**Kick-off: 100 kVA isolation transformer for battery cabinets**

Our customer builds battery storage cabinets and must separate each converter electrically from the building supply. We need a three-phase dry-type isolation transformer, open-framed, because the cabinet guards it. Plan on 600 a year.

**Electrical**
- 100 kVA continuous, 400 V to 400 V, 50 Hz; no-load ratio within 0.5%.
- The converter side has no neutral. The load side needs one that can carry full line current.
- Impedance 3 to 6%. It must survive a short circuit at its terminals until the cabinet's 160 A breaker opens.
- Efficiency at least 97% at full load.
- Class F insulation, mean winding rise at most 100 K in 40 °C air. There is no fan.
- 3 kV test for 60 s; at least 5.5 mm in air round live metal.
- The core is earthed at exactly one point.

**Fit**
- Bay: 720 mm wide, 480 mm deep, 740 mm high. Mass at most 450 kg.
- Floor: four M12 bolts on 498 x 300 mm.
- Power cables are made off from the front, with M10 lugs on pads 30 mm wide, holes 11 mm, 20 mm from the end. Earth: M8 stud.
- Lifting: four upright slings from a spreader; the shackles need 26 mm holes.

**Handling**
- A fitter may put 150 N on any cable pad, downward or forward.
- Transport: 1 g lengthwise, 0.5 g sideways, bolted down.

**Cost and making**
- Factory cost at most €2,200. Metal will be most of it, so spend it carefully.
- The maker is a transformer winding shop with a small sheet-metal bay. Its shears cut core steel square only, and it has no vacuum casting plant. There is no budget for moulds or press tools.

The designer's answer:

**Three coils in 720 mm**

Line current is 100,000 / (1.732 × 400) = 144 A. The load side needs a neutral and the converter side has none, so I connect delta to star: 83 A in each 400 V winding, 144 A in each 231 V winding. At 5.13 V a turn that makes 78 and 45 turns. The ratio comes to 399.7 V, an error under 0.1%.

A limb of 86 x 186 mm holds about 15,400 mm² of iron, so the peak flux density is 5.13 / (4.44 × 50 × 0.0154) = 1.5 T.

Why a rectangular limb? A stepped round one of that area is about 150 mm across. With 56 mm of coil on each side and 22 mm between coils, the row is about 830 mm wide and misses the bay. A narrower, deeper rectangle saves width but spends depth: a 66 mm limb needs a 242 mm stack, which takes the unit to about 476 mm and uses up the 480. I stay at 86 x 186, on a pitch of 220.

The core is grain-oriented sheet, sheared square. Long and short sheets alternate, so each joint laps. The middle limb's long sheets run 60 mm into notches in the yokes. The shears can't cut these notches or the stud holes; how to make them without press tools is still to be settled. Mitred joints would lose less, but the shears can't cut them.

**Aluminium, and air only at the ends**

The secondary is aluminium foil, 305 x 0.5 mm, at 0.94 A/mm². The primary is enamelled aluminium strip, 14 x 5 mm, at 1.2 A/mm², in four layers. The conductors weigh about 84 kg in all. Copper of the same resistance weighs twice that, and in this core it would take the unit from 378 to about 460 kg, over the limit, at a much higher metal price. Aluminium serves both targets.

Winding loss is about 1,570 W hot and core loss about 330 W. Air must carry this off unaided. Ducts right round each coil would add 36 mm a side and make the unit about 850 mm wide. So the coils are wound tight in the windows, and three 12 mm ducts open at each end only, 86 mm wide. Each coil becomes 198 x 390 mm. Crescent sticks of pultruded glass-polyester form the ducts' side walls and carry the next turns round the corners.

Cast coils need a vacuum plant. I wind everything on one former in one set-up: secondary, barrier, primary, wrap. The coil is then varnished and baked, and resin is poured on its ends with plugs in the ducts. Conductors stop 12 mm short of the coil ends.

**Squeezing the core, holding the coils**

Flat steel clamps, 4.76 mm thick, lie on both sides of each yoke. Three M8 studs a yoke pull them together through the laps. Each stud runs in an insulating tube and has an insulating washer at one end, so it closes no turn. Conical washers keep up the pressure through heat cycles.

For lifting, I assume that two of the four slings take everything: 378 × 9.81 / 2 = 1,850 N each. Steel tie plates along the limbs lead this from the upper clamps to the lower ones. At a stud hole an outer plate has 74 x 3.04 mm left, so it sees 8 MPa. Aramid liners keep the plates off the core, and one copper strap from the lower yoke to the earth stud is the core's only earth.

The feet are bent channels, 350 mm long, welded to the front clamp and bolted to lugs on the back one. Lug holes of 11 mm for M8 bolts let the back clamp slide in as the studs are tightened. The top channels work the same way. At 1 g lengthwise each foot's web takes 1,850 N sideways. Held at top and bottom over its full length, it bends to about 37 MPa.

Each coil stands on two laminate sills on the lower clamps. Above it, fluororubber cushions 6 mm thick are squeezed by 1.2 mm under laminate blocks, which gives about 2 kN a coil. A solid packing would lose its grip as the coil shrinks. The force will vary with coil height; I estimate 0.6 to 4.5 kN. Wedges centre the coil on its limb.

**Both sides to the front**

The bay has more height to spare than depth, so both rows of terminals stand above the coils. The line terminals are cranked 6101-T6 aluminium bars, 30 x 4.76 mm, welded to the foil's outer end. The foil's inner ends rise to a taped neutral bar behind them.

The delta is closed at the back by three aluminium links. Its corners come forward as three copper bars on edge, 14 x 4.76 mm, in the top channels: 144 / 67 = 2.2 A/mm². Guides milled from laminate hold them apart. Running them there uses a space the frame already has. They are epoxy-coated between their pads, and end at three copper tabs on an epoxy-glass board. Crossed slots in the bolted laps take up where each coil comes to stand.

**Making and building it**

At 600 a year without press tools, the frame, bars and tabs are laser-cut and, where needed, bent. The hard aluminium asks for a 15 mm inside radius. Frame steel is zinc-plated after welding; the copper tabs and earth strap are tinned. The other bars' contact faces must be tinned too, which isn't in the model yet. Laminate and pultruded pieces are sawn from lengths of one section, and the terminal board, bar guides and link saddle are then milled. Liners are cut on the shears and punched by hand. Studs, bolts, nuts and washers are bought.

The core is stacked lying on the lower front clamp, with the strap laid in, and the back clamp is bolted on. The coils go over the limbs onto their sills and are wedged. Cushions and blocks follow, then the top yoke is laced in. The upper clamps are pressed down while their studs are tightened. Neutral bar, links, primary bars and terminal board come last, then drying, varnish, baking and test.

**Against the brief**

- Rating 100 kVA: sized for it; the heat run decides.
- Ratio: met, under 0.1% off.
- Neutral: met; 1.4 A/mm² at the bar's slots with full line current.
- Impedance: about 3.5% estimated, to be measured.
- Short circuit: 144 / 0.035 = 4.1 kA at that impedance; I allow 4.2 kA. I estimate 38 MPa of bending in the primary's flat sides, provided the varnish bonds it as one. To be tested.
- Efficiency: 100 / 101.9 = 98.1% by estimate, to be measured.
- Temperature: 85 to 92 K estimated for the middle coil against 100 K. To be tested, and cover for an error is missed: each coil must get a thermal switch that trips the cabinet's breaker. Still to be worked out are its place, leads that stand the 3 kV test and, from the heat run, the temperature at which it opens. The buyer must say whether the breaker can take a trip coil.
- Class F insulation: met by rating for the pieces named here; the heat run must show that the pieces stay below 155 °C. The terminal board and the studs' insulating washers are G11, rated for 155 °C. G10 is cheaper, but it is commonly rated for 130 °C and would miss. The GPO-3 and pultruded pieces are bought in grades rated for 155 °C. Such grades must still be chosen for the enamel, varnish, resin, tape, bar coating and bolt tubes.
- 3 kV: to be tested.
- Clearance: only just met, at the drawn sizes. With one washer under each head, the bolts in the top channels would end 5.6 mm from the primary bars; a small error there would take it under 5.5 mm, and then only the bars' epoxy coating would help. A second 1.6 mm washer makes it √(4.7² + 4.6²) = 6.6 mm, so the 6 mm under the bars is the least as drawn. The outer terminal studs' last nuts are 7.8 mm from the channels, perhaps 5.8 mm at the frame's welding tolerances, so the gaps under the bars, at bolts and at nuts are all gauged on each unit.
- One core earth: met.
- Size: met, 638 x 420 x 658 mm. Mass: met, 378 kg.
- Floor bolts, lugs and earth stud: met, with floor holes on 498 x 300 mm, pads 30 mm wide, their 11 mm holes 20 mm from the end, and an M8 stud. The earth stud is on the lower front clamp, below the coils; at the back its cable would be awkward to reach once the unit is in the bay.
- Shackle holes: met. A shackle's eye, about 50 mm across, needs 12 mm between hole and yoke, and upper clamps as short as the lower ones would leave only 5. So they reach 16 mm further out at each end, within the 638 mm, and leave 297 - 13 - 263 = 21 mm. The sling then pulls 82 mm beyond the end stud and bends the clamp to 1,850 × 82 / 5,850 = 26 MPa. Slanted slings could still press the shackles on the yoke; the rating plate forbids them.
- 150 N on a pad: not shown for the welded bars, met by calculation elsewhere. A line terminal sees 150 × 63 / 113 = 83 MPa, about half of yield before welding. But that is at the resin's edge, about 12 mm above the weld, whose heat softens the alloy. The yield left there must be found, for the start bars too; if it is too low, the bars must be thicker or the welds end lower. The neutral bar sees about 81 MPa beside its first joint, or 138 MPa at the slot if the clamping gives no help; the start bar that holds it sees up to 94 MPa. A tab sees 77 MPa at its stud, which calls for half-hard copper, and a board bracket about 103 MPa.
- Transport: to be tested. The sum for the feet leaves out the tipping, which loads one foot more and lifts the other. That and the 0.5 g sideways must be worked out before the test.
- €2,200: not costed, which must be done before release. Aluminium windings, flat frame plates and sawn insulation serve it.
- No moulds: missed by the duct sticks. Their sections aren't catalogue ones, so they need pultrusion dies. The bar guides and the long link's saddle would need dies too, so they are milled from laminate. Milling 36 sticks a unit is dear: will the buyer pay for three dies instead?

Not yet in the model that follows:
- Holding up its release: thermal switches, the answer on the dies, the way to make the core's notches and holes, tin on the other bars' contact faces, the class F grades still to be chosen, the strength beside the bars' welds, the remaining transport sums, the costing.

design.py (build123d, millimetres) builds the pieces and their assembly, and ends with product, the parts list, where each made piece names the folder of its shop programs. Its other words: bodies: what moves as one, the first standing still; joins: how the copies of a body hold; flexible: thin and springy; order: each copy with the way it comes from, and how far; yearly: how many are made in a year; spec: the ratings, loads, sizes and flows of such a product; tools: tool points with their payload. Part 1 of 2:

FILE: design.py
"""Three-phase dry-type isolation transformer: 100 kVA, 400/400 V, 50 Hz, delta-star, air cooled, class F."""
from build123d import *


# Rating
VOLTS, LINE_AMPS, HZ = 400, 144, 50         # the cabinet guards it, and a 160 A breaker there protects it

# Stock
PLATE, PLATE_BEND = 4.76, 6                 # thickness, the stock size next to 5, and inside radius
BAR_BEND = 15                               # inside radius that the hard bar alloy bears
SHEET = 3.04
LINER, CORNER = 1, 1.5                      # aramid board and broken corners
M6_HOLE, M8_BORE, M8_HOLE, M10_BORE, M10_HOLE, M12_HOLE = 6.6, 8.4, 9, 10.5, 11, 14
SPRING_WASHER, SMALL_WASHER, LARGE_WASHER = 2, 1.5, 2.5  # conical washers are drawn pressed flat
PLAIN_WASHER, WIDE_WASHER, WIDE_WASHER_D, NUT_H = 1.6, 2, 24, 6.8
SLOT_X, SLOT_Z = 6, 4                       # travel in the crossed slots of each bolted lap, for where the coils come to stand

# Feet
FOOT_L, FOOT_H, FOOT_X, FOOT_SOLE, FOOT_TOP = 350, 57, 219, 60, 49
FLOOR_HOLE_X, FLOOR_HOLE_Y = 249, 150       # for four M12 floor bolts

# Core: 1.5 T at 5.13 V a turn
PITCH, LIMB, STACK, WINDOW_H = 220, 86, 186, 358
LIMBS = (-PITCH, 0, PITCH)
CORE_L, CORE_H = 2 * PITCH + LIMB, WINDOW_H + 2 * LIMB
CORE_Z = FOOT_H + LINER
MID_Z = CORE_Z + CORE_H / 2
YOKE_RISE = (WINDOW_H + LIMB) / 2
LOWER_Z, UPPER_Z = MID_Z - YOKE_RISE, MID_Z + YOKE_RISE
BOLT_X, BOLT_HOLE, STUD_L = 215, 12, 230    # M8 studs and nuts in these holes squeeze the yokes
BOLTS = (-BOLT_X, 0, BOLT_X)
PACKET = 6                                  # long and short sheets alternate in threes; they are drawn in twenties
LAPS = range(3 * PACKET // 2 - STACK // 2, STACK // 2, 2 * PACKET)  # where the limbs' long sheets run into the yokes
TONGUE, NOTCH_W = 60, LIMB + 0.8            # the middle limb's long sheets end in notches, past the stud
TUBE_D, TUBE_BORE, TUBE_L = 11, M8_BORE, 201  # short of the clamps' faces, so that the nuts never bear on it
YOKE_HOLE = TUBE_D + 0.4                    # the varnish holds the tube in it
BARRIER_WASHER_D, BARRIER_WASHER_T = 24, 2  # at one end, so that no stud closes a turn round the yoke
PAD_L, PAD_T = 130, 4                       # the clamps squeeze the liners and come down on these
BLOCK_W, BLOCK_Y, SHIM_T = 40, 50, 1
SILL_L, SILL_W = 150, 8
PRESSER_W, PRESSER_H, CUSHION_T = 6, 8.2, 6  # the upper clamps squeeze the rubber to 4.8: 2 kN on each coil
WEDGE_L, WEDGE_T = 330, 3                   # picked in steps of 0.25 for a drive fit; one size is drawn
SIDE_WEDGE_W, SIDE_WEDGE_T = 150, 1.9       # picked to slide in by hand; the varnish fixes it

# Frame
CLAMP_L, UPPER_CLAMP_L, CLAMP_H = 606, 638, 86  # the upper ones reach out, to keep the shackles off the yoke
CLAMP_IN = STACK / 2 + PAD_T
CLAMP_OUT = CLAMP_IN + PLATE
TOP_Z = CORE_Z + CORE_H + LINER
LIFT_D, LIFT_X, LIFT_DROP = 26, 297, 24     # for upright slings from a spreader only, as the rating plate says
EARTH_X = 289                               # one end hole takes the M8 earth stud
BRACE_X, BRACE_L, BRACE_W, BRACE_H = PITCH / 2, 270, 50, 25
BRACE_LINER_W = 40
LUG, LUG_HOLE_AT, LUG_Z = 30, 16, 123       # like lugs at the back, whose wide holes let the clamps draw up
LUG_Y = CLAMP_OUT + LUG_HOLE_AT
STRAP_T, STRAP_W, STRAP_BEND, STRAP_Y, STRAP_TUCK, STRAP_JOG = 0.46, 20, 1, 90, 30, 8
RATING_W, RATING_H, RATING_T, RATING_Z = 90, 45, 0.61, 88

# Coils: half sizes from the limb's axis, from the inside out
COIL_H, SHOULDER = 334, 127
MARGIN = 12                                 # from the conductor to the coil's end
COIL_Z, WINDING_H = MID_Z - COIL_H / 2, COIL_H - 2 * MARGIN
COIL_TOP = COIL_Z + COIL_H
BLOCK_H, SILL_H = (WINDOW_H - COIL_H) / 2 - SHIM_T, COIL_Z - FOOT_H - CLAMP_H
BORE_X, BORE_Y, BORE_R = 45, CLAMP_IN + WEDGE_T, 2
FORMER_T, FORMER_END, BED_W = 3, 8, 31      # the start bar is bedded flush in one of the thick ends
FORMER_X, FORMER_Y, FORMER_R = BORE_X + FORMER_T, BORE_Y + FORMER_END, BORE_R + FORMER_T
SECONDARY_TURNS, FOIL, SECONDARY_T = 45, (305, 0.5), 26  # with 0.075 of aramid a turn
PRIMARY_TURNS, STRIP, PRIMARY_T = 78, (14, 5), 22  # four layers, each with its enamel and 0.25 of resin-dotted aramid
BARRIER_T, BARRIER_OVER, WRAP_T = 2, 10, 1
DUCT = 12                                   # the builds of the windings place the ducts and the bars
BARRIER_OUT = SECONDARY_T + BARRIER_T
UNDER_DUCT = (SECONDARY_T / 2, SECONDARY_T, BARRIER_OUT + PRIMARY_T / 2)  # what is wound on the former before each duct
DUCTS = [FORMER_Y + build + (n + 0.5) * DUCT for n, build in enumerate(UNDER_DUCT)]
SECONDARY_Y, PRIMARY_Y = FORMER_Y + SECONDARY_T + DUCT, FORMER_Y + BARRIER_OUT + 2 * DUCT  # the secondary's outside and the primary's bore
OUTER_X, OUTER_Y = FORMER_X + BARRIER_OUT + PRIMARY_T, PRIMARY_Y + PRIMARY_T + DUCT
OUTER_FLAT, OUTER_R, PRIMARY_R = 80, 2, 16  # the corners of the wrap, and of the strip under it
WELD_LAND, RIB_W = 6, 10                    # room for the bead beside a lead, and the resin rib that backs a line terminal

# Secondary bars: the pads are 30 wide with an 11 hole, for an M10 cable lug
BAR_W, BAR_HOLE_AT = 30, 20
LINE_Y, LINE_KNEE_Z, LINE_HEEL_Z, LINE_TOP_Z = 211, 492, 513, 570
START_X, START_KNEE_Z, START_HEEL_Z = 28, 497, 507
NEUTRAL_Y, NEUTRAL_Z, NEUTRAL_END, NEUTRAL_BARE, SLEEVE_T = 154, 540, -285, 43, 0.5
NEUTRAL_L = PITCH + START_X + BAR_W / 2 - NEUTRAL_END

# Primary terminals: the same pads, for an M10 cable lug
BOARD_L, BOARD_H, BOARD_FRONT, BOARD_Z = 456, 28, 180, 599
BOARD_T, BOARD_END_T, REBATE_L = 16, 8, 30  # thick between its brackets
BOARD_BACK, BRACKET_Y = BOARD_FRONT - BOARD_T, BOARD_FRONT - BOARD_END_T
SEAT_W, SEAT_DEPTH = BAR_W + 0.4, 1.5
TAB_PITCH, TAB_L, TAB_FIX_AT = 150, 90, 31
TABS = (-TAB_PITCH, 0, TAB_PITCH)
TAB_Y = BOARD_FRONT - SEAT_DEPTH
TAB_STUD_D, TAB_STUD_L, TAB_NUT_H = 10, 50, 5  # M10 brass stud to DIN 46200, 160 A, flush with the tab's face; thin nuts keep clear of the braces
BRACKET_X, BRACKET_W, BRACKET_Z = 213, 26, 582

# Delta connection, behind the core
LEAD_W, LEAD_L, LEAD_Z = 25, 107, 450
LEAD_START_X, LEAD_END_X = -24, 52          # clear of the yoke studs' way in
SADDLE_L, SADDLE_W, SADDLE_H, SADDLE_WALL, SADDLE_X = 30, 15.5, 25, 5, 62  # beside the duct
LINK_W, LINK_END, LINK_CRANK = 25, 16, 40
LOW_LINK_Z, HIGH_LINK_Z = COIL_TOP + SADDLE_WALL + LINK_W / 2, 542
LINK_FRONT, LINK_BACK = PRIMARY_Y + 1.5 * PLATE, OUTER_Y - 1.5 * PLATE
LINK_MID = (LINK_FRONT + LINK_BACK) / 2
SHORT_SPAN, LONG_SPAN = PITCH - LEAD_END_X + LEAD_START_X, 2 * PITCH + LEAD_END_X - LEAD_START_X
LEAD_ENDS = list(zip([x + LEAD_END_X for x in LIMBS], (HIGH_LINK_Z, HIGH_LINK_Z, LOW_LINK_Z)))
LEAD_STARTS = list(zip([x + LEAD_START_X for x in LIMBS], (LOW_LINK_Z, HIGH_LINK_Z, HIGH_LINK_Z)))

# Primary bars: coated copper, on edge in the top braces, from the terminals' studs to the ends of the windings
GUIDE_L, GUIDE_W, GUIDE_H, GUIDE_FLOOR = 200, 40, 14, 6
GROOVE_X, GROOVE_W = 11, 5.6
FEED_H, FEED_DROP, FEED_STEP_Y, FEED_RUN, FEED_PAD = 14, 36, 141, 25, 12.5  # the step down behind a brace; FEED_PAD: below each hole
FEED_X = (GROOVE_X - BRACE_X, BRACE_X - GROOVE_X, BRACE_X + GROOVE_X)
FEED_Y = BOARD_BACK - WIDE_WASHER - LARGE_WASHER - TAB_NUT_H  # the face that lies on the stud's first nut
FEED_TOP_Z = TOP_Z + PLATE + GUIDE_FLOOR + FEED_H
GUIDE_SIDE = [(GUIDE_W / 2 - PLATE_BEND, 0), (GUIDE_W / 2, PLATE_BEND), (GUIDE_W / 2, GUIDE_H), (GROOVE_X + GROOVE_W / 2, GUIDE_H),
              (GROOVE_X + GROOVE_W / 2, GUIDE_FLOOR), (GROOVE_X - GROOVE_W / 2, GUIDE_FLOOR), (GROOVE_X - GROOVE_W / 2, GUIDE_H)]
GUIDE_SECTION = GUIDE_SIDE + [(-x, z) for x, z in reversed(GUIDE_SIDE)]
FEED_STEP = [(FEED_STEP_Y + FEED_H / 2, 0), (FEED_STEP_Y + FEED_H / 2 + FEED_RUN, -FEED_DROP),  # (y, z) of the upper edge, then of the lower
             (FEED_STEP_Y + FEED_RUN, -FEED_DROP - FEED_H), (FEED_STEP_Y, -FEED_H)]

# Middle lines (y, z) of the bent pieces
HALF = PLATE / 2
FOOT_PATH = [(FOOT_SOLE, HALF), (HALF, HALF), (HALF, FOOT_H - HALF), (FOOT_TOP, FOOT_H - HALF)]
BRACE_PATH = [(-BRACE_W / 2 + HALF, BRACE_H), (-BRACE_W / 2 + HALF, HALF), (BRACE_W / 2 - HALF, HALF), (BRACE_W / 2 - HALF, BRACE_H)]
BRACKET_PATH = [(0, 0), (CLAMP_OUT - BRACKET_Y + HALF, 0), (CLAMP_OUT - BRACKET_Y + HALF, BOARD_Z + BOARD_H / 2 - BRACKET_Z)]
LINE_PATH = [(-SECONDARY_Y - HALF, MARGIN), (-SECONDARY_Y - HALF, LINE_KNEE_Z - COIL_Z), (-LINE_Y, LINE_HEEL_Z - COIL_Z), (-LINE_Y, LINE_TOP_Z - COIL_Z)]
START_PATH = [(HALF - FORMER_Y, MARGIN), (HALF - FORMER_Y, START_KNEE_Z - COIL_Z),
              (-NEUTRAL_Y + HALF, START_HEEL_Z - COIL_Z), (-NEUTRAL_Y + HALF, NEUTRAL_Z + BAR_W / 2 - COIL_Z)]
SHORT_PATH = [(LINK_BACK, -LINK_END), (LINK_BACK, LINK_CRANK), (LINK_FRONT, 2 * LINK_CRANK), (LINK_FRONT, SHORT_SPAN + LINK_END)]
LONG_PATH = [(LINK_FRONT, -LINK_END), (LINK_FRONT, LONG_SPAN / 4), (LINK_MID, LONG_SPAN / 4 + LINK_CRANK),
             (LINK_MID, LONG_SPAN * 3 / 4 - LINK_CRANK), (LINK_BACK, LONG_SPAN * 3 / 4), (LINK_BACK, LONG_SPAN + LINK_END)]
STRAP_PATH = [(STRAP_Y, -STRAP_TUCK), (STRAP_Y, STRAP_JOG), (CLAMP_IN - STRAP_T / 2, STRAP_JOG), (CLAMP_IN - STRAP_T / 2, (CLAMP_L - CORE_L) / 2)]

# Holes (x, y, diameter, and a slot's travel along x) of the flat pieces
LOWER_CLAMP_HOLES = [(x, LINER, BOLT_HOLE) for x in BOLTS] + [(x, LINER, M8_HOLE) for x in (-EARTH_X, EARTH_X)]
UPPER_CLAMP_HOLES = [(x, -LINER, BOLT_HOLE) for x in BOLTS] + [(x, CLAMP_H / 2 - LIFT_DROP, LIFT_D) for x in (-LIFT_X, LIFT_X)]
OUTER_TIE_HOLES = [(PITCH - BOLT_X, y, BOLT_HOLE) for y in (-YOKE_RISE, YOKE_RISE)]
MIDDLE_TIE_HOLES = [(0, y, BOLT_HOLE) for y in (-YOKE_RISE, YOKE_RISE)]
LUG_HOLES = [(0, LUG_HOLE_AT - LUG / 2, M10_HOLE)]
TAB_HOLES = [(0, TAB_L / 2 - BAR_HOLE_AT, M10_HOLE), (0, TAB_FIX_AT - TAB_L / 2, TAB_STUD_D)]
NEUTRAL_HOLES = [(BAR_HOLE_AT - NEUTRAL_L / 2, 0, M10_HOLE)] + [(x + START_X - NEUTRAL_END - NEUTRAL_L / 2, 0, M8_HOLE, SLOT_X) for x in LIMBS]
LEAD_HOLES = [(z - LEAD_Z - LEAD_L / 2, 0, M8_HOLE, SLOT_Z) for z in (LOW_LINK_Z, HIGH_LINK_Z)]

# Holes (leg, x, distance along the leg from the strip's nearer end, diameter, and a slot's travel along the leg) of the bent pieces
FLOOR_HOLES = [(0, x, FOOT_X + FOOT_SOLE - FLOOR_HOLE_X, M12_HOLE) for x in (-FLOOR_HOLE_Y, FLOOR_HOLE_Y)]
LEFT_FOOT_HOLES, RIGHT_FOOT_HOLES = (FLOOR_HOLES + [(2, x, FOOT_X + FOOT_TOP - FLOOR_HOLE_X, M8_HOLE)] for x in (LUG_Y, -LUG_Y))
BRACE_HOLES = [(1, LUG_Y, BRACE_W / 2 - HALF, 8)]  # tapped M8: the bolt comes from below, clear of the primary bars
BRACKET_HOLES = [(1, 0, BOARD_H / 2, M6_HOLE)]
LINE_HOLES = [(2, 0, BAR_HOLE_AT, M10_HOLE)]
START_HOLES = [(2, 0, BAR_W / 2, M8_HOLE, SLOT_Z)]
SHORT_HOLES, LONG_HOLES = ([(leg, 0, LINK_END, M8_HOLE, SLOT_X) for leg in (0, last)] for last in (2, 4))
STRAP_HOLES = [(2, 0, CLAMP_L / 2 - EARTH_X, M8_HOLE)]


def opening(d, travel=0):
    with BuildSketch() as hole:
        SlotCenterToCenter(travel, d) if travel else Circle(d / 2)
    return hole.sketch


def flat_plate(length, width, thickness, holes=(), corner=0):
    with BuildPart() as plate:
        with BuildSketch() as blank:
            Rectangle(length, width)
            if corner:
                fillet(blank.vertices(), corner)
            for x, y, *size in holes:
                add(Pos(x, y) * opening(*size), mode=Mode.SUBTRACT)
        extrude(amount=thickness)
    return plate.part


def bent_strip(path, width, thickness, radius, holes=()):
    with BuildPart() as strip:
        with BuildSketch(Plane.YZ):
            with BuildLine():
                FilletPolyline(*path, radius=radius + thickness / 2)
            trace(line_width=thickness)
        extrude(amount=width / 2, both=True)
        for leg, x, distance, *size in holes:
            ends = [Vector(x, *point) for point in path[leg:leg + 2]]
            near, far = reversed(ends) if leg else ends
            along = (far - near).normalized()
            with BuildSketch(Plane(near + along * distance, x_dir=along, z_dir=along.cross(Vector(1, 0, 0)))):
                add(opening(*size))
            extrude(amount=thickness, both=True, mode=Mode.SUBTRACT)
    return strip.part


def ring(outside, bore, length):
    with BuildPart() as part:
        with BuildSketch():
            Circle(outside / 2)
            Circle(bore / 2, mode=Mode.SUBTRACT)
        extrude(amount=length)
    return part.part


# Core

def limb(hole_x, lap):
    """Short sheets butt on the yokes; long ones lap into both, and the yoke studs pass through the laps."""
    with BuildPart() as stack:
        Box(LIMB, STACK, WINDOW_H)
        with Locations(*[(0, y) for y in LAPS]):
            Box(LIMB, PACKET, WINDOW_H + 2 * lap)
        with Locations((hole_x, 0, -YOKE_RISE), (hole_x, 0, YOKE_RISE)):
            Cylinder(YOKE_HOLE / 2, STACK, rotation=(90, 0, 0), mode=Mode.SUBTRACT)
    return stack.part


def make_outer_limb():
    return limb(PITCH - BOLT_X, LIMB)


def make_middle_limb():
    return limb(0, TONGUE)


def make_upper_yoke():
    """Full-length sheets alternate with short ones that lie between the outer limbs' long sheets and are notched for the middle limb's."""
    with BuildPart() as yoke:
        with BuildSketch(Plane.XZ):
            Rectangle(CORE_L, LIMB)
            with Locations(*[(x, 0) for x in BOLTS]):
                Circle(YOKE_HOLE / 2, mode=Mode.SUBTRACT)
        extrude(amount=STACK / 2, both=True)
        with Locations(*[(x, y) for x in (-PITCH, PITCH) for y in LAPS]):
            Box(LIMB, PACKET, LIMB, mode=Mode.SUBTRACT)
        with Locations(*[(0, y, TONGUE - LIMB) for y in LAPS]):
            Box(NOTCH_W, PACKET, LIMB, mode=Mode.SUBTRACT)
    return yoke.part


def make_lower_yoke():
    with BuildPart() as yoke:
        add(make_upper_yoke(), rotation=(0, 180, 0))
        with Locations(((CORE_L - STRAP_TUCK) / 2, -STRAP_Y, 0)):  # the earth strap lies between two sheets
            Box(STRAP_TUCK, STRAP_T, STRAP_W, mode=Mode.SUBTRACT)
    return yoke.part


def make_outer_tie_plate():
    # Tie plates lead the lifting load down to the lower clamps, and earth the upper ones
    return flat_plate(LIMB, CORE_H, SHEET, OUTER_TIE_HOLES)


def make_middle_tie_plate():
    return flat_plate(LIMB, CORE_H, SHEET, MIDDLE_TIE_HOLES)


def make_outer_liner():
    return flat_plate(LIMB, CORE_H, LINER, OUTER_TIE_HOLES)


def make_middle_liner():
    return flat_plate(LIMB, CORE_H, LINER, MIDDLE_TIE_HOLES)


def make_foot_liner():
    return flat_plate(FOOT_TOP, STACK, LINER)


def make_brace_liner():
    """Keeps a top brace off the yoke, so that the strap stays the core's only earth."""
    return flat_plate(BRACE_LINER_W, STACK, LINER)


def make_clamp_pad():
    return flat_plate(PAD_L, LIMB, PAD_T)


def make_coil_block():
    return flat_plate(PAD_L, BLOCK_W, BLOCK_H)


def make_block_shim():
    # Leaves of 0.25, as many as take up the coil's end play; the pack is drawn as one leaf
    return flat_plate(PAD_L, BLOCK_W, SHIM_T)


def make_coil_sill():
    """Lies on a lower clamp's edge, and carries one end of a coil on both sides of its limb."""
    return flat_plate(SILL_L, SILL_W, SILL_H)


def make_pressure_block():
    """Lies under an upper clamp's edge, and presses one end of a coil down on its sill."""
    return flat_plate(LIMB, PRESSER_W, PRESSER_H)


def make_block_cushion():
    return flat_plate(LIMB, PRESSER_W, CUSHION_T)


def wedge(width, thickness):
    with BuildPart() as strip:
        with BuildSketch(Plane.YZ):
            Polygon((0, 0), (thickness, thickness), (thickness, WEDGE_L), (0, WEDGE_L), align=None)  # lead-in
        extrude(amount=width / 2, both=True)
    return strip.part


def make_wedge():
    return wedge(LIMB, WEDGE_T)


def make_side_wedge():
    return wedge(SIDE_WEDGE_W, SIDE_WEDGE_T)


def make_bolt_tube():
    return ring(TUBE_D, TUBE_BORE, TUBE_L)


def make_earth_strap():
    return bent_strip(STRAP_PATH, STRAP_W, STRAP_T, STRAP_BEND, STRAP_HOLES)


# Frame

def make_lower_clamp():
    return flat_plate(CLAMP_L, CLAMP_H, PLATE, LOWER_CLAMP_HOLES, CORNER)


def make_upper_clamp():
    return flat_plate(UPPER_CLAMP_L, CLAMP_H, PLATE, UPPER_CLAMP_HOLES, CORNER)


def make_left_foot():
    return bent_strip(FOOT_PATH, FOOT_L, PLATE, PLATE_BEND, LEFT_FOOT_HOLES)


def make_right_foot():
    return bent_strip(FOOT_PATH, FOOT_L, PLATE, PLATE_BEND, RIGHT_FOOT_HOLES)


def make_top_brace():
    return bent_strip(BRACE_PATH, BRACE_L, PLATE, PLATE_BEND, BRACE_HOLES)


def make_lug():
    return flat_plate(LUG, LUG, PLATE, LUG_HOLES)


def make_board_bracket():
    return bent_strip(BRACKET_PATH, BRACKET_W, PLATE, PLATE_BEND, BRACKET_HOLES)


def make_rating_plate():
    return flat_plate(RATING_W, RATING_H, RATING_T, corner=CORNER)


# Coil

def turn_outline(build=0, ducts=0):
    """The coil when so much is wound on the former: alike all round, and longer by the ducts at its ends."""
    with BuildSketch() as outline:
        RectangleRounded(2 * (FORMER_X + build), 2 * (FORMER_Y + build + ducts * DUCT), FORMER_R + build)
    return outline.sketch


def outer_outline(radius, grow=0):
    """Straight sides in the core's windows, curved shoulders, and flat ends over the ducts."""
    with BuildSketch() as outline:
        with BuildLine():
            Line((OUTER_X, -SHOULDER), (OUTER_X, SHOULDER))
            for way in (-1, 1):
                TangentArc((OUTER_X, way * SHOULDER), (OUTER_FLAT, way * OUTER_Y), tangent=(0, way))
            mirror(about=Plane.YZ)
            for way in (-1, 1):
                Line((-OUTER_FLAT, way * OUTER_Y), (OUTER_FLAT, way * OUTER_Y))
        make_face()
        fillet([v for v in outline.vertices() if abs(v.Y) > SHOULDER + 1], radius)
        if grow:
            offset(amount=grow)
    return outline.sketch


def duct_room(n):
    """What duct n and its sticks take up at both ends; the sticks' tails stop short of a feather edge."""
    build = UNDER_DUCT[n]
    with BuildSketch() as room:
        add(turn_outline(build, n + 1) if n < 2 else outer_outline(PRIMARY_R, -PRIMARY_T / 2))
        Rectangle(2 * OUTER_X, 2 * (FORMER_Y - FORMER_R + n * DUCT + (FORMER_R + build) / 4), mode=Mode.SUBTRACT)
        add(turn_outline(build, n), mode=Mode.SUBTRACT)
    return room.sketch


def shell(outside, insides, z, height):
    with BuildPart() as part:
        with BuildSketch(Plane.XY.offset(z)):
            add(outside)
            for inside in insides:
                add(inside, mode=Mode.SUBTRACT)
        extrude(amount=height)
    return part.part


def bar_bed(z):
    with BuildPart() as room:
        with Locations((START_X, -FORMER_Y, z)):
            Box(BED_W, PLATE, COIL_H - z, align=(Align.CENTER, Align.MIN, Align.MIN))
    return room.part


def lead_room(land=0):
    with BuildPart() as room:
        with Locations((LEAD_START_X, PRIMARY_Y + HALF, COIL_H), (LEAD_END_X, OUTER_Y - HALF, COIL_H)):
            Box(LEAD_W + 2 * land, PLATE, COIL_TOP - LEAD_Z, align=(Align.CENTER, Align.CENTER, Align.MAX))
    return room.part


def make_former():
    with BuildPart() as former:
        with BuildSketch():
            add(turn_outline())
            RectangleRounded(2 * BORE_X, 2 * BORE_Y, BORE_R, mode=Mode.SUBTRACT)
        extrude(amount=COIL_H)
        add(bar_bed(MARGIN), mode=Mode.SUBTRACT)
    return former.part


def make_secondary_winding():
    """Aluminium foil with aramid paper between the turns, wound on the former, with a duct at half its build."""
    return shell(turn_outline(SECONDARY_T, 1), [turn_outline(), duct_room(0)], MARGIN, WINDING_H)


def make_barrier():
    return shell(turn_outline(BARRIER_OUT, 2), [turn_outline(SECONDARY_T, 1), duct_room(1)], MARGIN - BARRIER_OVER, WINDING_H + 2 * BARRIER_OVER)


def make_primary_winding():
    """Enamelled aluminium strip, wound on the barrier, with a duct after the second layer.
    The first and last layers are two turns short, for the leads, which lie on pads of 0.5 aramid."""
    with BuildPart() as winding:
        add(shell(outer_outline(PRIMARY_R), [turn_outline(BARRIER_OUT, 2), duct_room(2)], MARGIN, WINDING_H))
        add(lead_room(WELD_LAND), mode=Mode.SUBTRACT)
    return winding.part


def make_wrap():
    """Glass cloth; strips of it, laid in, square the corners."""
    return shell(outer_outline(OUTER_R, WRAP_T), [outer_outline(PRIMARY_R)], 0, COIL_H)


def make_bottom_seal():
    """Resin fills the margin between former and wrap. The varnished windings and their sticks are its floor, and the ducts stay open."""
    with BuildPart() as seal:
        add(shell(outer_outline(PRIMARY_R), [turn_outline()], COIL_H - MARGIN, MARGIN))
        with Locations(*[(0, way * y, COIL_H) for y in DUCTS for way in (-1, 1)]):
            Box(LIMB, DUCT, 2 * MARGIN, mode=Mode.SUBTRACT)
        add(make_barrier(), mode=Mode.SUBTRACT)
    return seal.part


def make_top_seal():
    """The resin closes round the bars and leads, so that they don't bend at their welds."""
    with BuildPart() as seal:
        add([make_bottom_seal(), bar_bed(COIL_H - MARGIN), lead_room(WELD_LAND)])
        with Locations((0, -DUCTS[1], COIL_H - MARGIN / 2)):
            Box(RIB_W, DUCT, MARGIN)
        add([make_line_terminal(), Pos(START_X, 0, 0) * make_start_bar(), lead_room()], mode=Mode.SUBTRACT)
    return seal.part


def duct_stick(n):
    """A corner stick: it is the duct's side wall, and carries the next turns round the corner."""
    with BuildPart() as stick:
        with BuildSketch():
            add(duct_room(n))
            with Locations((LIMB / 2, 0)):
                Rectangle(OUTER_X, OUTER_Y, align=Align.MIN, mode=Mode.INTERSECT)
        extrude(amount=WINDING_H / 2, both=True)
    return stick.part


def make_inner_duct_stick():
    return duct_stick(0)


def make_middle_duct_stick():
    return duct_stick(1)


def make_outer_duct_stick():
    return duct_stick(2)


# Bars and terminals

def make_line_terminal():
    return bent_strip(LINE_PATH, BAR_W, PLATE, BAR_BEND, LINE_HOLES)


def make_start_bar():
    return bent_strip(START_PATH, BAR_W, PLATE, BAR_BEND, START_HOLES)


def make_neutral_bar():
    return flat_plate(NEUTRAL_L, BAR_W, PLATE, NEUTRAL_HOLES, CORNER)


def make_neutral_sleeve():
    """Tape, wound on the bar; the three bolted laps are cut bare."""
    with BuildPart() as sleeve:
        with BuildSketch(Plane.YZ.offset(NEUTRAL_END + NEUTRAL_BARE)):
            RectangleRounded(PLATE + 2 * SLEEVE_T, BAR_W + 2 * SLEEVE_T, SLEEVE_T)
            Rectangle(PLATE, BAR_W, mode=Mode.SUBTRACT)
        extrude(amount=NEUTRAL_L - NEUTRAL_BARE)
        with Locations(*[(x + START_X, PLATE, -SLEEVE_T) for x in LIMBS]):
            Box(BAR_W + SLOT_X, PLATE, BAR_W + 2 * SLEEVE_T, mode=Mode.SUBTRACT)
        with Locations(*[(x + START_X, -PLATE, 0) for x in LIMBS]):
            Box(WIDE_WASHER_D + SLOT_X, PLATE, WIDE_WASHER_D + 1, mode=Mode.SUBTRACT)
    return sleeve.part


def make_primary_lead():
    return flat_plate(LEAD_L, LEAD_W, PLATE, LEAD_HOLES, CORNER)


def make_short_link():
    return bent_strip(SHORT_PATH, LINK_W, PLATE, BAR_BEND, SHORT_HOLES)


def make_long_link():
    return bent_strip(LONG_PATH, LINK_W, PLATE, BAR_BEND, LONG_HOLES)


def make_link_saddle():
    """The long link stands on its floor, bedded in resin."""
    with BuildPart() as saddle:
        with BuildSketch(Plane.YZ):
            Rectangle(SADDLE_W, SADDLE_H, align=(Align.CENTER, Align.MIN))
            with Locations((0, SADDLE_WALL)):
                Rectangle(SADDLE_W - 2 * SADDLE_WALL, SADDLE_H, align=(Align.CENTER, Align.MIN), mode=Mode.SUBTRACT)
        extrude(amount=SADDLE_L / 2, both=True)
    return saddle.part


def feed_path(n):
    """The middle line (x, y) of a primary bar, about its groove: from the stud, along the brace, to the lead."""
    tab_x, lead_x = TABS[n] - FEED_X[n], LEAD_ENDS[n][0] - FEED_X[n]
    past = BAR_W / 2 if tab_x > 0 else -BAR_W / 2
    return [(tab_x + past, HALF - FEED_Y), (0, HALF - FEED_Y), (0, OUTER_Y + HALF), (lead_x + past, OUTER_Y + HALF)]


def primary_bar(n):
    lead_x, lead_z = LEAD_ENDS[n]
    with BuildPart() as bar:
        with BuildSketch():
            with BuildLine():
                FilletPolyline(*feed_path(n), radius=PLATE_BEND + HALF)
            trace(line_width=PLATE)
        extrude(amount=-FEED_DROP - FEED_H)
        with BuildSketch(Plane.YZ):
            Polygon((-FEED_Y, 0), *FEED_STEP[:2], (OUTER_Y + PLATE, -FEED_DROP), (OUTER_Y + PLATE, -FEED_DROP - FEED_H),
                    *FEED_STEP[2:], (-FEED_Y, -FEED_H), align=None)
        extrude(amount=PITCH, both=True, mode=Mode.INTERSECT)
        for x, y, z, top, hole in ((TABS[n], -FEED_Y, BOARD_Z, 0, opening(M10_HOLE)), (lead_x, OUTER_Y, lead_z, -FEED_DROP, opening(M8_HOLE, SLOT_X))):
            with BuildSketch(Plane.XZ.offset(-y)):
                with Locations((x - FEED_X[n], top)):
                    Rectangle(BAR_W, FEED_TOP_Z + top - z + FEED_PAD, align=(Align.CENTER, Align.MAX))
            extrude(amount=-PLATE)
            with BuildSketch(Plane.XZ.offset(-y)):
                add(Pos(x - FEED_X[n], z - FEED_TOP_Z) * hole)
            extrude(amount=-PLATE, mode=Mode.SUBTRACT)
    return bar.part


def make_primary_bar_u():
    return primary_bar(0)


def make_primary_bar_v():
    return primary_bar(1)


def make_primary_bar_w():
    return primary_bar(2)


def make_bar_guide():
    """Fills a top brace from wall to wall, and holds the primary bars apart in a fault."""
    with BuildPart() as guide:
        with BuildSketch():
            Polygon(*GUIDE_SECTION, align=None)
        extrude(amount=GUIDE_L / 2, both=True)
    return guide.part


def make_terminal_board():
    with BuildPart() as board:
        Box(BOARD_L, BOARD_H, BOARD_T, align=(Align.CENTER, Align.CENTER, Align.MIN))
        with Locations(*[(x, 0, BOARD_T) for x in TABS]):
            Box(SEAT_W, BOARD_H, 2 * SEAT_DEPTH, mode=Mode.SUBTRACT)  # seats keep the tabs from turning
            Hole(M10_BORE / 2)
        with Locations((-BOARD_L / 2, 0), (BOARD_L / 2, 0)):
            Box(2 * REBATE_L, BOARD_H, 2 * (BOARD_T - BOARD_END_T), mode=Mode.SUBTRACT)
        with Locations((-BRACKET_X, 0, BOARD_T), (BRACKET_X, 0, BOARD_T)):
            Hole(M6_HOLE / 2)
    return board.part


def make_primary_terminal():
    """Its stud is screwed in and soldered. One nut draws the tab hard on the board; the bar is clamped between that and a second."""
    return flat_plate(BAR_W, TAB_L, PLATE, TAB_HOLES, CORNER)


# Standard parts

def make_screw(d, length, head_d, head_h, key=0, dome=0):
    """Socket screw if it has a key size; else a hexagon bolt, head_d across its flats."""
    with BuildPart() as screw:
        with BuildSketch():
            Circle(head_d / 2) if key else RegularPolygon(head_d / 2, 6, major_radius=False)
        extrude(amount=head_h)
        if dome:
            fillet(screw.edges().sort_by(Axis.Z)[-1], dome)
        if key:
            with BuildSketch(Plane.XY.offset(head_h)):
                RegularPolygon(key / 2, 6, major_radius=False)
            extrude(amount=-head_h / 2, mode=Mode.SUBTRACT)
        Cylinder(d / 2, length, align=(Align.CENTER, Align.CENTER, Align.MAX))
    return screw.part


def make_stud(d, length):
    with BuildPart() as stud:
        Cylinder(d / 2, length, align=(Align.CENTER, Align.CENTER, Align.MAX))
    return stud.part


def make_nut(d, flats, height):
    with BuildPart() as nut:
        with BuildSketch():
            RegularPolygon(flats / 2, 6, major_radius=False)
            Circle(d / 2, mode=Mode.SUBTRACT)
        extrude(amount=height)
    return nut.part


def front(x, y, z):
    """At (x, -y, z), with the piece's z toward the front."""
    return Location((x, -y, z), (90, 0, 0))


def back(x, y, z):
    """At (x, y, z), with the piece's z toward the back."""
    return Location((x, y, z), (-90, 0, 0))


def lying(x, z):
    """With the piece's z along x."""
    return Location((x, 0, z), (0, 90, 0))

FRONT, BACK, UP, DOWN, RIGHT = (0, -1, 0), (0, 1, 0), (0, 0, 1), (0, 0, -1), (1, 0, 0)
SIDES, WAYS = (front, back), (-1, 1)
COILS = [Pos(x, 0, COIL_Z) for x in LIMBS]
TURNED, UPSIDE_DOWN = Rot(0, 0, 180), Rot(180, 0, 0)
QUARTERS = [Pos(), TURNED, UPSIDE_DOWN, TURNED * UPSIDE_DOWN]
# The face under each M8 bolt's head, and its grip; the bars lie between two wide washers
LAP_GRIP = 2 * PLATE + 2 * WIDE_WASHER
END_JOINTS = [(back(x, OUTER_Y + PLATE + WIDE_WASHER, z), LAP_GRIP + PLATE) for x, z in LEAD_ENDS]
START_JOINTS = [(back(x, PRIMARY_Y + 2 * PLATE + WIDE_WASHER, z), LAP_GRIP) for x, z in LEAD_STARTS]
NEUTRAL_JOINTS = [(front(x + START_X, NEUTRAL_Y + PLATE + WIDE_WASHER, NEUTRAL_Z), LAP_GRIP) for x in LIMBS]
FOOT_JOINTS = [(Pos(way * FLOOR_HOLE_X, LUG_Y, FOOT_H - PLATE - PLAIN_WASHER) * UPSIDE_DOWN, 2 * PLATE + PLAIN_WASHER) for way in WAYS]
BAR_JOINTS = END_JOINTS + START_JOINTS + NEUTRAL_JOINTS
M8_JOINTS = BAR_JOINTS + FOOT_JOINTS
BRACE_SEATS = [Pos(way * BRACE_X, LUG_Y, TOP_Z - PLATE) * UPSIDE_DOWN for way in WAYS]
YOKE_BOLTS = [(x, z) for z in (LOWER_Z, UPPER_Z) for x in BOLTS]
FRONT_SEAT, BACK_SEAT = CLAMP_OUT + SPRING_WASHER, CLAMP_OUT + BARRIER_WASHER_T + SPRING_WASHER
BLOCKS = [(a * PITCH / 2, b * BLOCK_Y) for a in WAYS for b in WAYS]
LIMB_FACES = [Pos(x, 0, 0) * turn * Pos(0, CLAMP_IN, 0) for x in LIMBS for turn in (TURNED, Pos())]
LIMB_SIDES = [Pos(x, 0, 0) * Rot(0, 0, 90 * way) * Pos(0, LIMB / 2, 0) for x in LIMBS for way in WAYS]
# The faces under the washers of the studs and screws that fill the holes of the tabs and the board
TAB_SEATS = [back(x, y, BOARD_Z) for y in (-BOARD_BACK, PLATE - FEED_Y) for x in TABS]
BOARD_SEATS = [back(way * BRACKET_X, PLATE - BRACKET_Y, BOARD_Z) for way in WAYS]

if __name__ == "__main__":
    lug, lead, pad, block = make_lug(), make_primary_lead(), make_clamp_pad(), make_coil_block()
    lower_clamp, upper_clamp, outer_limb = make_lower_clamp(), make_upper_clamp(), make_outer_limb()
    former, secondary, barrier, primary = make_former(), make_secondary_winding(), make_barrier(), make_primary_winding()
    wrap, top_seal, bottom_seal = make_wrap(), make_top_seal(), make_bottom_seal()
    inner_stick, middle_stick, outer_stick = make_inner_duct_stick(), make_middle_duct_stick(), make_outer_duct_stick()
    stud, bolt, button = make_stud(8, STUD_L), make_screw(8, 30, 13, 5.3), make_screw(6, 25, 10.5, 3.3, key=4, dome=2.8)
    nut, small_nut = make_nut(8, 13, NUT_H), make_nut(6, 10, 5.2)
    washer, wide_washer = ring(16, M8_BORE, PLAIN_WASHER), ring(WIDE_WASHER_D, M8_BORE, WIDE_WASHER)
    spring_washer, small_washer = ring(18, M8_BORE, SPRING_WASHER), ring(14, 6.4, SMALL_WASHER)
    corners = [Pos(x, 0, MID_Z) * quarter for x in LIMBS for quarter in QUARTERS]
    outer_ties = [side(way * PITCH, STACK / 2, MID_Z) * Rot(0, 0, 90 + 90 * way) for side in SIDES for way in WAYS]
    middle_ties = [side(0, STACK / 2, MID_Z) for side in SIDES]
    assembly = Compound(children=[
        Pos(-FOOT_X, 0, 0) * Rot(0, 0, 90) * make_left_foot(),  # Left foot-1
        Pos(FOOT_X, 0, 0) * Rot(0, 0, -90) * make_right_foot(),  # Right foot-1
        *[front(0, y, FOOT_H + CLAMP_H / 2) * lower_clamp for y in (CLAMP_IN, -CLAMP_OUT)],  # Lower clamp
        *[front(0, y, TOP_Z - CLAMP_H / 2) * upper_clamp for y in (CLAMP_IN, -CLAMP_OUT)],  # Upper clamp
        *[turn * Pos(way * BRACE_X, CLAMP_OUT + LUG / 2, LUG_Z) * lug for turn in (TURNED, Pos()) for way in WAYS],  # Lug
        *[Pos(way * x, CLAMP_OUT + LUG / 2, z) * lug for x, z in ((FLOOR_HOLE_X, FOOT_H), (BRACE_X, TOP_Z - PLATE)) for way in WAYS],  # Lug
        *[Pos(way * BRACE_X, 0, TOP_Z) * Rot(0, 0, 90) * make_top_brace() for way in WAYS],  # Top brace
        *[Pos(way * BRACKET_X, -CLAMP_OUT, BRACKET_Z) * make_board_bracket() for way in WAYS],  # Board bracket
        back(-BRACE_X, CLAMP_OUT, RATING_Z) * make_rating_plate(),  # Rating plate-1
        Pos(0, 0, LOWER_Z) * make_lower_yoke(),  # Lower yoke-1
        Pos(0, 0, UPPER_Z) * make_upper_yoke(),  # Upper yoke-1
        *[turn * Pos(-PITCH, 0, MID_Z) * outer_limb for turn in (Pos(), TURNED)],  # Outer limb
        Pos(0, 0, MID_Z) * make_middle_limb(),  # Middle limb-1
        *[Pos(way * (FOOT_X + FOOT_TOP / 2), 0, FOOT_H) * make_foot_liner() for way in WAYS],  # Foot liner
        *[Pos(way * BRACE_X, 0, TOP_Z - LINER) * make_brace_liner() for way in WAYS],  # Brace liner
        *[place * make_outer_liner() for place in outer_ties],  # Outer liner
        *[place * make_middle_liner() for place in middle_ties],  # Middle liner
        *[place * Pos(0, 0, PAD_T - SHEET) * make_outer_tie_plate() for place in outer_ties],  # Outer tie plate
        *[place * Pos(0, 0, PAD_T - SHEET) * make_middle_tie_plate() for place in middle_ties],  # Middle tie plate
        *[side(way * PITCH / 2, STACK / 2, z) * pad for z in (LOWER_Z, UPPER_Z) for side in SIDES for way in WAYS],  # Clamp pad
        *[Pos(x, y, z) * block for z in (COIL_Z - BLOCK_H, COIL_TOP) for x, y in BLOCKS],  # Coil block
        *[Pos(x, y, z) * make_block_shim() for z in (CORE_Z + LIMB, COIL_TOP + BLOCK_H) for x, y in BLOCKS],  # Block shim
        *[face * Pos(0, SILL_W / 2, COIL_Z - SILL_H) * make_coil_sill() for face in LIMB_FACES],  # Coil sill
        *[face * Pos(0, PRESSER_W / 2, COIL_TOP) * make_block_cushion() for face in LIMB_FACES],  # Block cushion
        *[face * Pos(0, PRESSER_W / 2, TOP_Z - CLAMP_H - PRESSER_H) * make_pressure_block() for face in LIMB_FACES],  # Pressure block
        *[face * Pos(0, 0, COIL_TOP - WEDGE_L) * make_wedge() for face in LIMB_FACES],  # Wedge
        *[side * Pos(0, 0, COIL_TOP - WEDGE_L) * make_side_wedge() for side in LIMB_SIDES],  # Side wedge
        *[coil * former for coil in COILS],  # Former
        *[coil * secondary for coil in COILS],  # Secondary winding
        *[coil * barrier for coil in COILS],  # Barrier
        *[coil * primary for coil in COILS],  # Primary winding
        *[coil * wrap for coil in COILS],  # Wrap
        *[coil * top_seal for coil in COILS],  # Top seal
        *[coil * Pos(0, 0, COIL_H) * UPSIDE_DOWN * bottom_seal for coil in COILS],  # Bottom seal
        *[corner * inner_stick for corner in corners],  # Inner duct stick
        *[corner * middle_stick for corner in corners],  # Middle duct stick
        *[corner * outer_stick for corner in corners],  # Outer duct stick
        *[coil * make_line_terminal() for coil in COILS],  # Line terminal
        *[coil * Pos(START_X, 0, 0) * make_start_bar() for coil in COILS],  # Start bar
        front(NEUTRAL_END + NEUTRAL_L / 2, NEUTRAL_Y, NEUTRAL_Z) * make_neutral_bar(),  # Neutral bar-1
        Pos(0, -NEUTRAL_Y - HALF, NEUTRAL_Z) * make_neutral_sleeve(),  # Neutral sleeve-1
        *[front(x + dx, -y, LEAD_Z + LEAD_L / 2) * Rot(0, 0, 90) * lead
          for x in LIMBS for dx, y in ((LEAD_START_X, PRIMARY_Y + PLATE), (LEAD_END_X, OUTER_Y))],  # Primary lead
        *[lying(*end) * make_short_link() for end in LEAD_ENDS[:2]],  # Short link
        lying(*LEAD_STARTS[0]) * make_long_link(),  # Long link-1
        Pos(SADDLE_X, LINK_MID, COIL_TOP) * make_link_saddle(),  # Link saddle-1
        *[front(way * BRACE_X, 0, TOP_Z + PLATE) * make_bar_guide() for way in WAYS],  # Bar guide
        Pos(FEED_X[0], 0, FEED_TOP_Z) * make_primary_bar_u(),  # Primary bar U-1
        Pos(FEED_X[1], 0, FEED_TOP_Z) * make_primary_bar_v(),  # Primary bar V-1
        Pos(FEED_X[2], 0, FEED_TOP_Z) * make_primary_bar_w(),  # Primary bar W-1
        front(0, BOARD_BACK, BOARD_Z) * make_terminal_board(),  # Terminal board-1
        *[front(x, TAB_Y, BOARD_Z - TAB_FIX_AT + TAB_L / 2) * make_primary_terminal() for x in TABS],  # Primary terminal
        *[front(x, TAB_Y + PLATE, BOARD_Z) * make_stud(TAB_STUD_D, TAB_STUD_L) for x in TABS],  # Terminal stud
        *[seat * ring(20, M10_BORE, WIDE_WASHER) for seat in TAB_SEATS],  # Washer M10
        *[seat * Pos(0, 0, WIDE_WASHER) * ring(23, M10_BORE, LARGE_WASHER) for seat in TAB_SEATS],  # Spring washer M10
        *[seat * Pos(0, 0, WIDE_WASHER + LARGE_WASHER) * make_nut(TAB_STUD_D, 16, TAB_NUT_H) for seat in TAB_SEATS[:3]],  # Terminal nut
        *[seat * Pos(0, 0, WIDE_WASHER + LARGE_WASHER) * make_nut(TAB_STUD_D, 16, TAB_NUT_H) for seat in TAB_SEATS[3:]],  # Bar nut
        *[front(way * BRACKET_X, BOARD_FRONT, BOARD_Z) * button for way in WAYS],  # Board screw
        *[seat * small_washer for seat in BOARD_SEATS],  # Spring washer M6
        *[seat * Pos(0, 0, SMALL_WASHER) * small_nut for seat in BOARD_SEATS],  # Nut M6
        *[back(x, -TUBE_L / 2, z) * make_bolt_tube() for x, z in YOKE_BOLTS],  # Bolt tube
        *[back(x, CLAMP_OUT, z) * ring(BARRIER_WASHER_D, M8_BORE, BARRIER_WASHER_T) for x, z in YOKE_BOLTS],  # Insulating washer
        *[front(x, CLAMP_OUT, z) * spring_washer for x, z in YOKE_BOLTS],  # Spring washer M8
        *[back(x, BACK_SEAT - SPRING_WASHER, z) * spring_washer for x, z in YOKE_BOLTS],  # Spring washer M8
        *[front(x, STUD_L / 2 - BARRIER_WASHER_T / 2, z) * stud for x, z in YOKE_BOLTS],  # Yoke stud
        *[front(x, FRONT_SEAT, z) * nut for x, z in YOKE_BOLTS],  # Yoke nut
        *[back(x, BACK_SEAT, z) * nut for x, z in YOKE_BOLTS],  # Yoke nut
        *[face * UPSIDE_DOWN * wide_washer for face, grip in BAR_JOINTS],  # Wide washer M8
        *[face * Pos(0, 0, -grip) * wide_washer for face, grip in BAR_JOINTS],  # Wide washer M8
        *[face * UPSIDE_DOWN * washer for face, grip in FOOT_JOINTS],  # Washer M8
        *[face * bolt for face, grip in M8_JOINTS],  # Bolt M8
        *[face * Pos(0, 0, -grip - SPRING_WASHER) * spring_washer for face, grip in M8_JOINTS],  # Spring washer M8
        *[face * Pos(0, 0, -grip - SPRING_WASHER) * UPSIDE_DOWN * nut for face, grip in M8_JOINTS],  # Nut M8
        *[seat * Pos(0, 0, z) * washer for z in (0, PLAIN_WASHER) for seat in BRACE_SEATS],  # Washer M8
        *[seat * Pos(0, 0, 2 * PLAIN_WASHER) * spring_washer for seat in BRACE_SEATS],  # Spring washer M8
        *[seat * Pos(0, 0, 2 * PLAIN_WASHER + SPRING_WASHER) * make_screw(8, 16, 13, 5.3) for seat in BRACE_SEATS],  # Brace bolt
        lying(CORE_L / 2, LOWER_Z) * TURNED * make_earth_strap(),  # Earth strap-1
        back(EARTH_X, STRAP_T - CLAMP_IN, LOWER_Z) * washer,  # Washer M8
        back(EARTH_X, STRAP_T + PLAIN_WASHER - CLAMP_IN, LOWER_Z) * make_screw(8, 40, 13, 5.3),  # Earth stud-1
        front(EARTH_X, CLAMP_OUT, LOWER_Z) * spring_washer,  # Spring washer M8
        front(EARTH_X, FRONT_SEAT, LOWER_Z) * nut,  # Nut M8
        front(EARTH_X, FRONT_SEAT + NUT_H, LOWER_Z) * spring_washer,  # Spring washer M8
        front(EARTH_X, FRONT_SEAT + NUT_H + SPRING_WASHER, LOWER_Z) * nut,  # Nut M8
    ])


def copies(name, *numbers):
    return [f"{name}-{n}" for n in numbers]


def put(names, way=UP, travel=60):
    return {"put": names, "from": list(way), "travel": travel}


def put_along(names, *moves):
    return {"put": names, "path": [list(move) for move in moves]}


def in_place(name, how="wound"):
    return {"put": [name], "in_place": how}


def built(name, steps, way=UP, travel=100):
    return [{"group": name, "steps": steps}, put([f"@{name}"], way, travel)]


def sticks(n, duct):
    return copies(f"{duct} duct stick", *range(4 * n - 3, 4 * n + 1))


def coil_steps(n):
    """All is wound on the former in one set-up, each layer on the last. The coil is varnished and baked, and then its ends are sealed."""
    # The inner and outer sticks are laid in at half their winding's build; they are listed before it
    return built(f"coil {n}", [
        {"put": [f"Former-{n}"]}, put([f"Start bar-{n}"], FRONT), put(sticks(n, "Inner"), UP, 340), in_place(f"Secondary winding-{n}"),
        put([f"Line terminal-{n}"], FRONT), put(sticks(n, "Middle")[::3], BACK), put(sticks(n, "Middle")[1:3], FRONT), in_place(f"Barrier-{n}"),
        put([f"Primary lead-{2 * n - 1}"], BACK), put(sticks(n, "Outer"), UP, 340), in_place(f"Primary winding-{n}"),
        put([f"Primary lead-{2 * n}"], BACK), in_place(f"Wrap-{n}"),
        in_place(f"Bottom seal-{n}", "poured"), in_place(f"Top seal-{n}", "poured")], UP, 460)


def coil_joins(n, core):
    former, secondary, barrier, primary = (f"{name}-{n}" for name in ("Former", "Secondary winding", "Barrier", "Primary winding"))
    welded = [(f"Start bar-{n}", secondary), (f"Line terminal-{n}", secondary),
              *[(lead, primary) for lead in copies("Primary lead", 2 * n - 1, 2 * n)]]  # TIG, to the conductor's free end, away from the coil; then wound in
    varnished = [*[(f"{end} seal-{n}", other) for end in ("Top", "Bottom") for other in (former, secondary, primary)],
                 (former, secondary), (barrier, secondary), (barrier, primary), (f"Wrap-{n}", primary), (core, "Lower yoke-1"), (core, "Upper yoke-1"),
                 *[(stick, secondary) for stick in sticks(n, "Inner") + sticks(n, "Middle")], *[(stick, primary) for stick in sticks(n, "Outer")],
                 *[(strip, former) for name in ("Wedge", "Side wedge", "Coil sill") for strip in copies(name, 2 * n - 1, 2 * n)]]
    return [[*pair, "weld"] for pair in welded] + [[*pair, "glue"] for pair in varnished]


def nut_steps(numbers, side):
    return [put(copies("Spring washer M8", *[n + 12 for n in numbers]), side, 20), put(copies("Nut M8", *numbers), side, 20)]


def lap_steps(numbers, head_side, nut_side):
    return [put(copies("Wide washer M8", *numbers), head_side, 10), put(copies("Bolt M8", *numbers), head_side, 32),
            put(copies("Wide washer M8", *[n + 9 for n in numbers]), nut_side, 20), *nut_steps(numbers, nut_side)]


def tab_steps(numbers, nuts):
    return [put(names, BACK, 32) for names in (copies("Washer M10", *numbers), copies("Spring washer M10", *numbers), copies(nuts, 1, 2, 3))]


def stud_steps(*numbers):
    behind = [n + 6 for n in numbers]
    return [put(copies("Bolt tube", *numbers), BACK, 210), put(copies("Yoke stud", *numbers), BACK, 240),
            put(copies("Spring washer M8", *numbers), FRONT, 20), put(copies("Yoke nut", *numbers), FRONT, 20),
            put(copies("Insulating washer", *numbers), BACK, 20), put(copies("Spring washer M8", *behind), BACK, 20), put(copies("Yoke nut", *behind), BACK, 20)]


def made(material, finish, *names):
    return {name: {"folder": name.lower().replace(" ", "_"), "material": material, "finish": finish} for name in names}


YELLOW, SIX = "#d8c62c plastic", range(1, 7)
FRAME_WELDS = {"Lower clamp-1": ["Left foot-1", "Right foot-1", *copies("Lug", 1, 2)], "Lower clamp-2": copies("Lug", 3, 4, 5, 6),
               "Upper clamp-1": copies("Top brace", 1, 2) + copies("Board bracket", 1, 2), "Upper clamp-2": copies("Lug", 7, 8)}  # MIG fillets

product = {
    "name": "Three-phase dry-type isolation transformer",
    "yearly": 600,
    "pieces": {
        **made("mild steel S235", "zinc steel", "Left foot", "Right foot", "Lower clamp", "Upper clamp", "Lug", "Top brace", "Board bracket",
               "Outer tie plate", "Middle tie plate"),
        **made("grain-oriented electrical steel", "#222224 paint", "Lower yoke", "Upper yoke", "Outer limb", "Middle limb"),
        **made("aramid paper", "#303032 plastic", "Foot liner", "Brace liner", "Outer liner", "Middle liner", "Block shim"),
        **made("GPO-3 laminate", "#222224 plastic", "Clamp pad", "Coil block", "Coil sill", "Wedge", "Side wedge"),
        **made("GPO-3 laminate", "#3c3c46 plastic", "Pressure block"),
        **made("rubber FKM", "#3c3c46 plastic", "Block cushion"),
        **made("G11 laminate", "#d6a21c plastic", "Terminal board"),
        **made("pultruded GRP", YELLOW, "Inner duct stick", "Middle duct stick", "Outer duct stick"),
        **made("GPO-3 laminate", "#a8aaae plastic", "Bar guide", "Link saddle"),
        **made("filament-wound GRP", YELLOW, "Bolt tube"),
        **made("insulation winding", YELLOW, "Former", "Barrier", "Wrap"),
        **made("insulation winding", "#1e1e1e plastic", "Neutral sleeve"),
        **made("cast epoxy", YELLOW, "Top seal", "Bottom seal"),
        **made("aluminium winding", "aluminium", "Secondary winding", "Primary winding"),
        **made("aluminium 6101-T6", "aluminium", "Line terminal", "Start bar", "Neutral bar", "Primary lead", "Short link", "Long link"),
        **made("aluminium 5052-H32", "aluminium", "Rating plate"),
        **made("copper ETP", "tin", "Primary terminal"),
        **made("copper ETP", "#a8aaae plastic", "Primary bar U", "Primary bar V", "Primary bar W"),
        "Earth strap": {"folder": "earth_strap", "material": "copper ETP", "finish": "tin", "flexible": True},
        "Yoke stud": {"bought": f"ROD M8x{STUD_L}", "finish": "blackened steel"},
        "Yoke nut": {"bought": "ISO4032 M8", "finish": "blackened steel"},
        "Bolt M8": {"bought": "ISO4017 M8x30", "finish": "blackened steel"},
        "Brace bolt": {"bought": "ISO4017 M8x16"},
        "Earth stud": {"bought": "ISO4017 M8x40"},
        "Nut M8": {"bought": "ISO4032 M8"},
        "Washer M8": {"bought": "ISO7089 M8"},
        "Wide washer M8": {"bought": "wide washer ISO 7093 8", "material": "mild steel S235", "finish": "zinc steel", "grams": 6},
        "Terminal stud": {"bought": f"ROD M10x{TAB_STUD_L}", "material": "brass C360", "finish": "brass"},
        "Terminal nut": {"bought": "ISO4035 M10", "material": "brass C360", "finish": "brass"},
        "Bar nut": {"bought": "ISO4035 M10", "material": "brass C360", "finish": "brass"},
        "Washer M10": {"bought": "ISO7089 M10"},
        "Board screw": {"bought": "ISO7380 M6x25", "finish": "zinc steel"},
        "Nut M6": {"bought": "ISO4032 M6"},
        "Spring washer M8": {"bought": "conical spring washer DIN 6796 8", "material": "spring steel", "finish": "zinc steel", "grams": 3},
        "Spring washer M10": {"bought": "conical spring washer DIN 6796 10", "material": "spring steel", "finish": "zinc steel", "grams": 6},
        "Spring washer M6": {"bought": "conical spring washer DIN 6796 6", "material": "spring steel", "finish": "zinc steel", "grams": 1.4},
        "Insulating washer": {"bought": "epoxy-glass washer 8.4 x 24 x 2", "material": "G11 laminate", "finish": YELLOW, "grams": 1.5},
    },
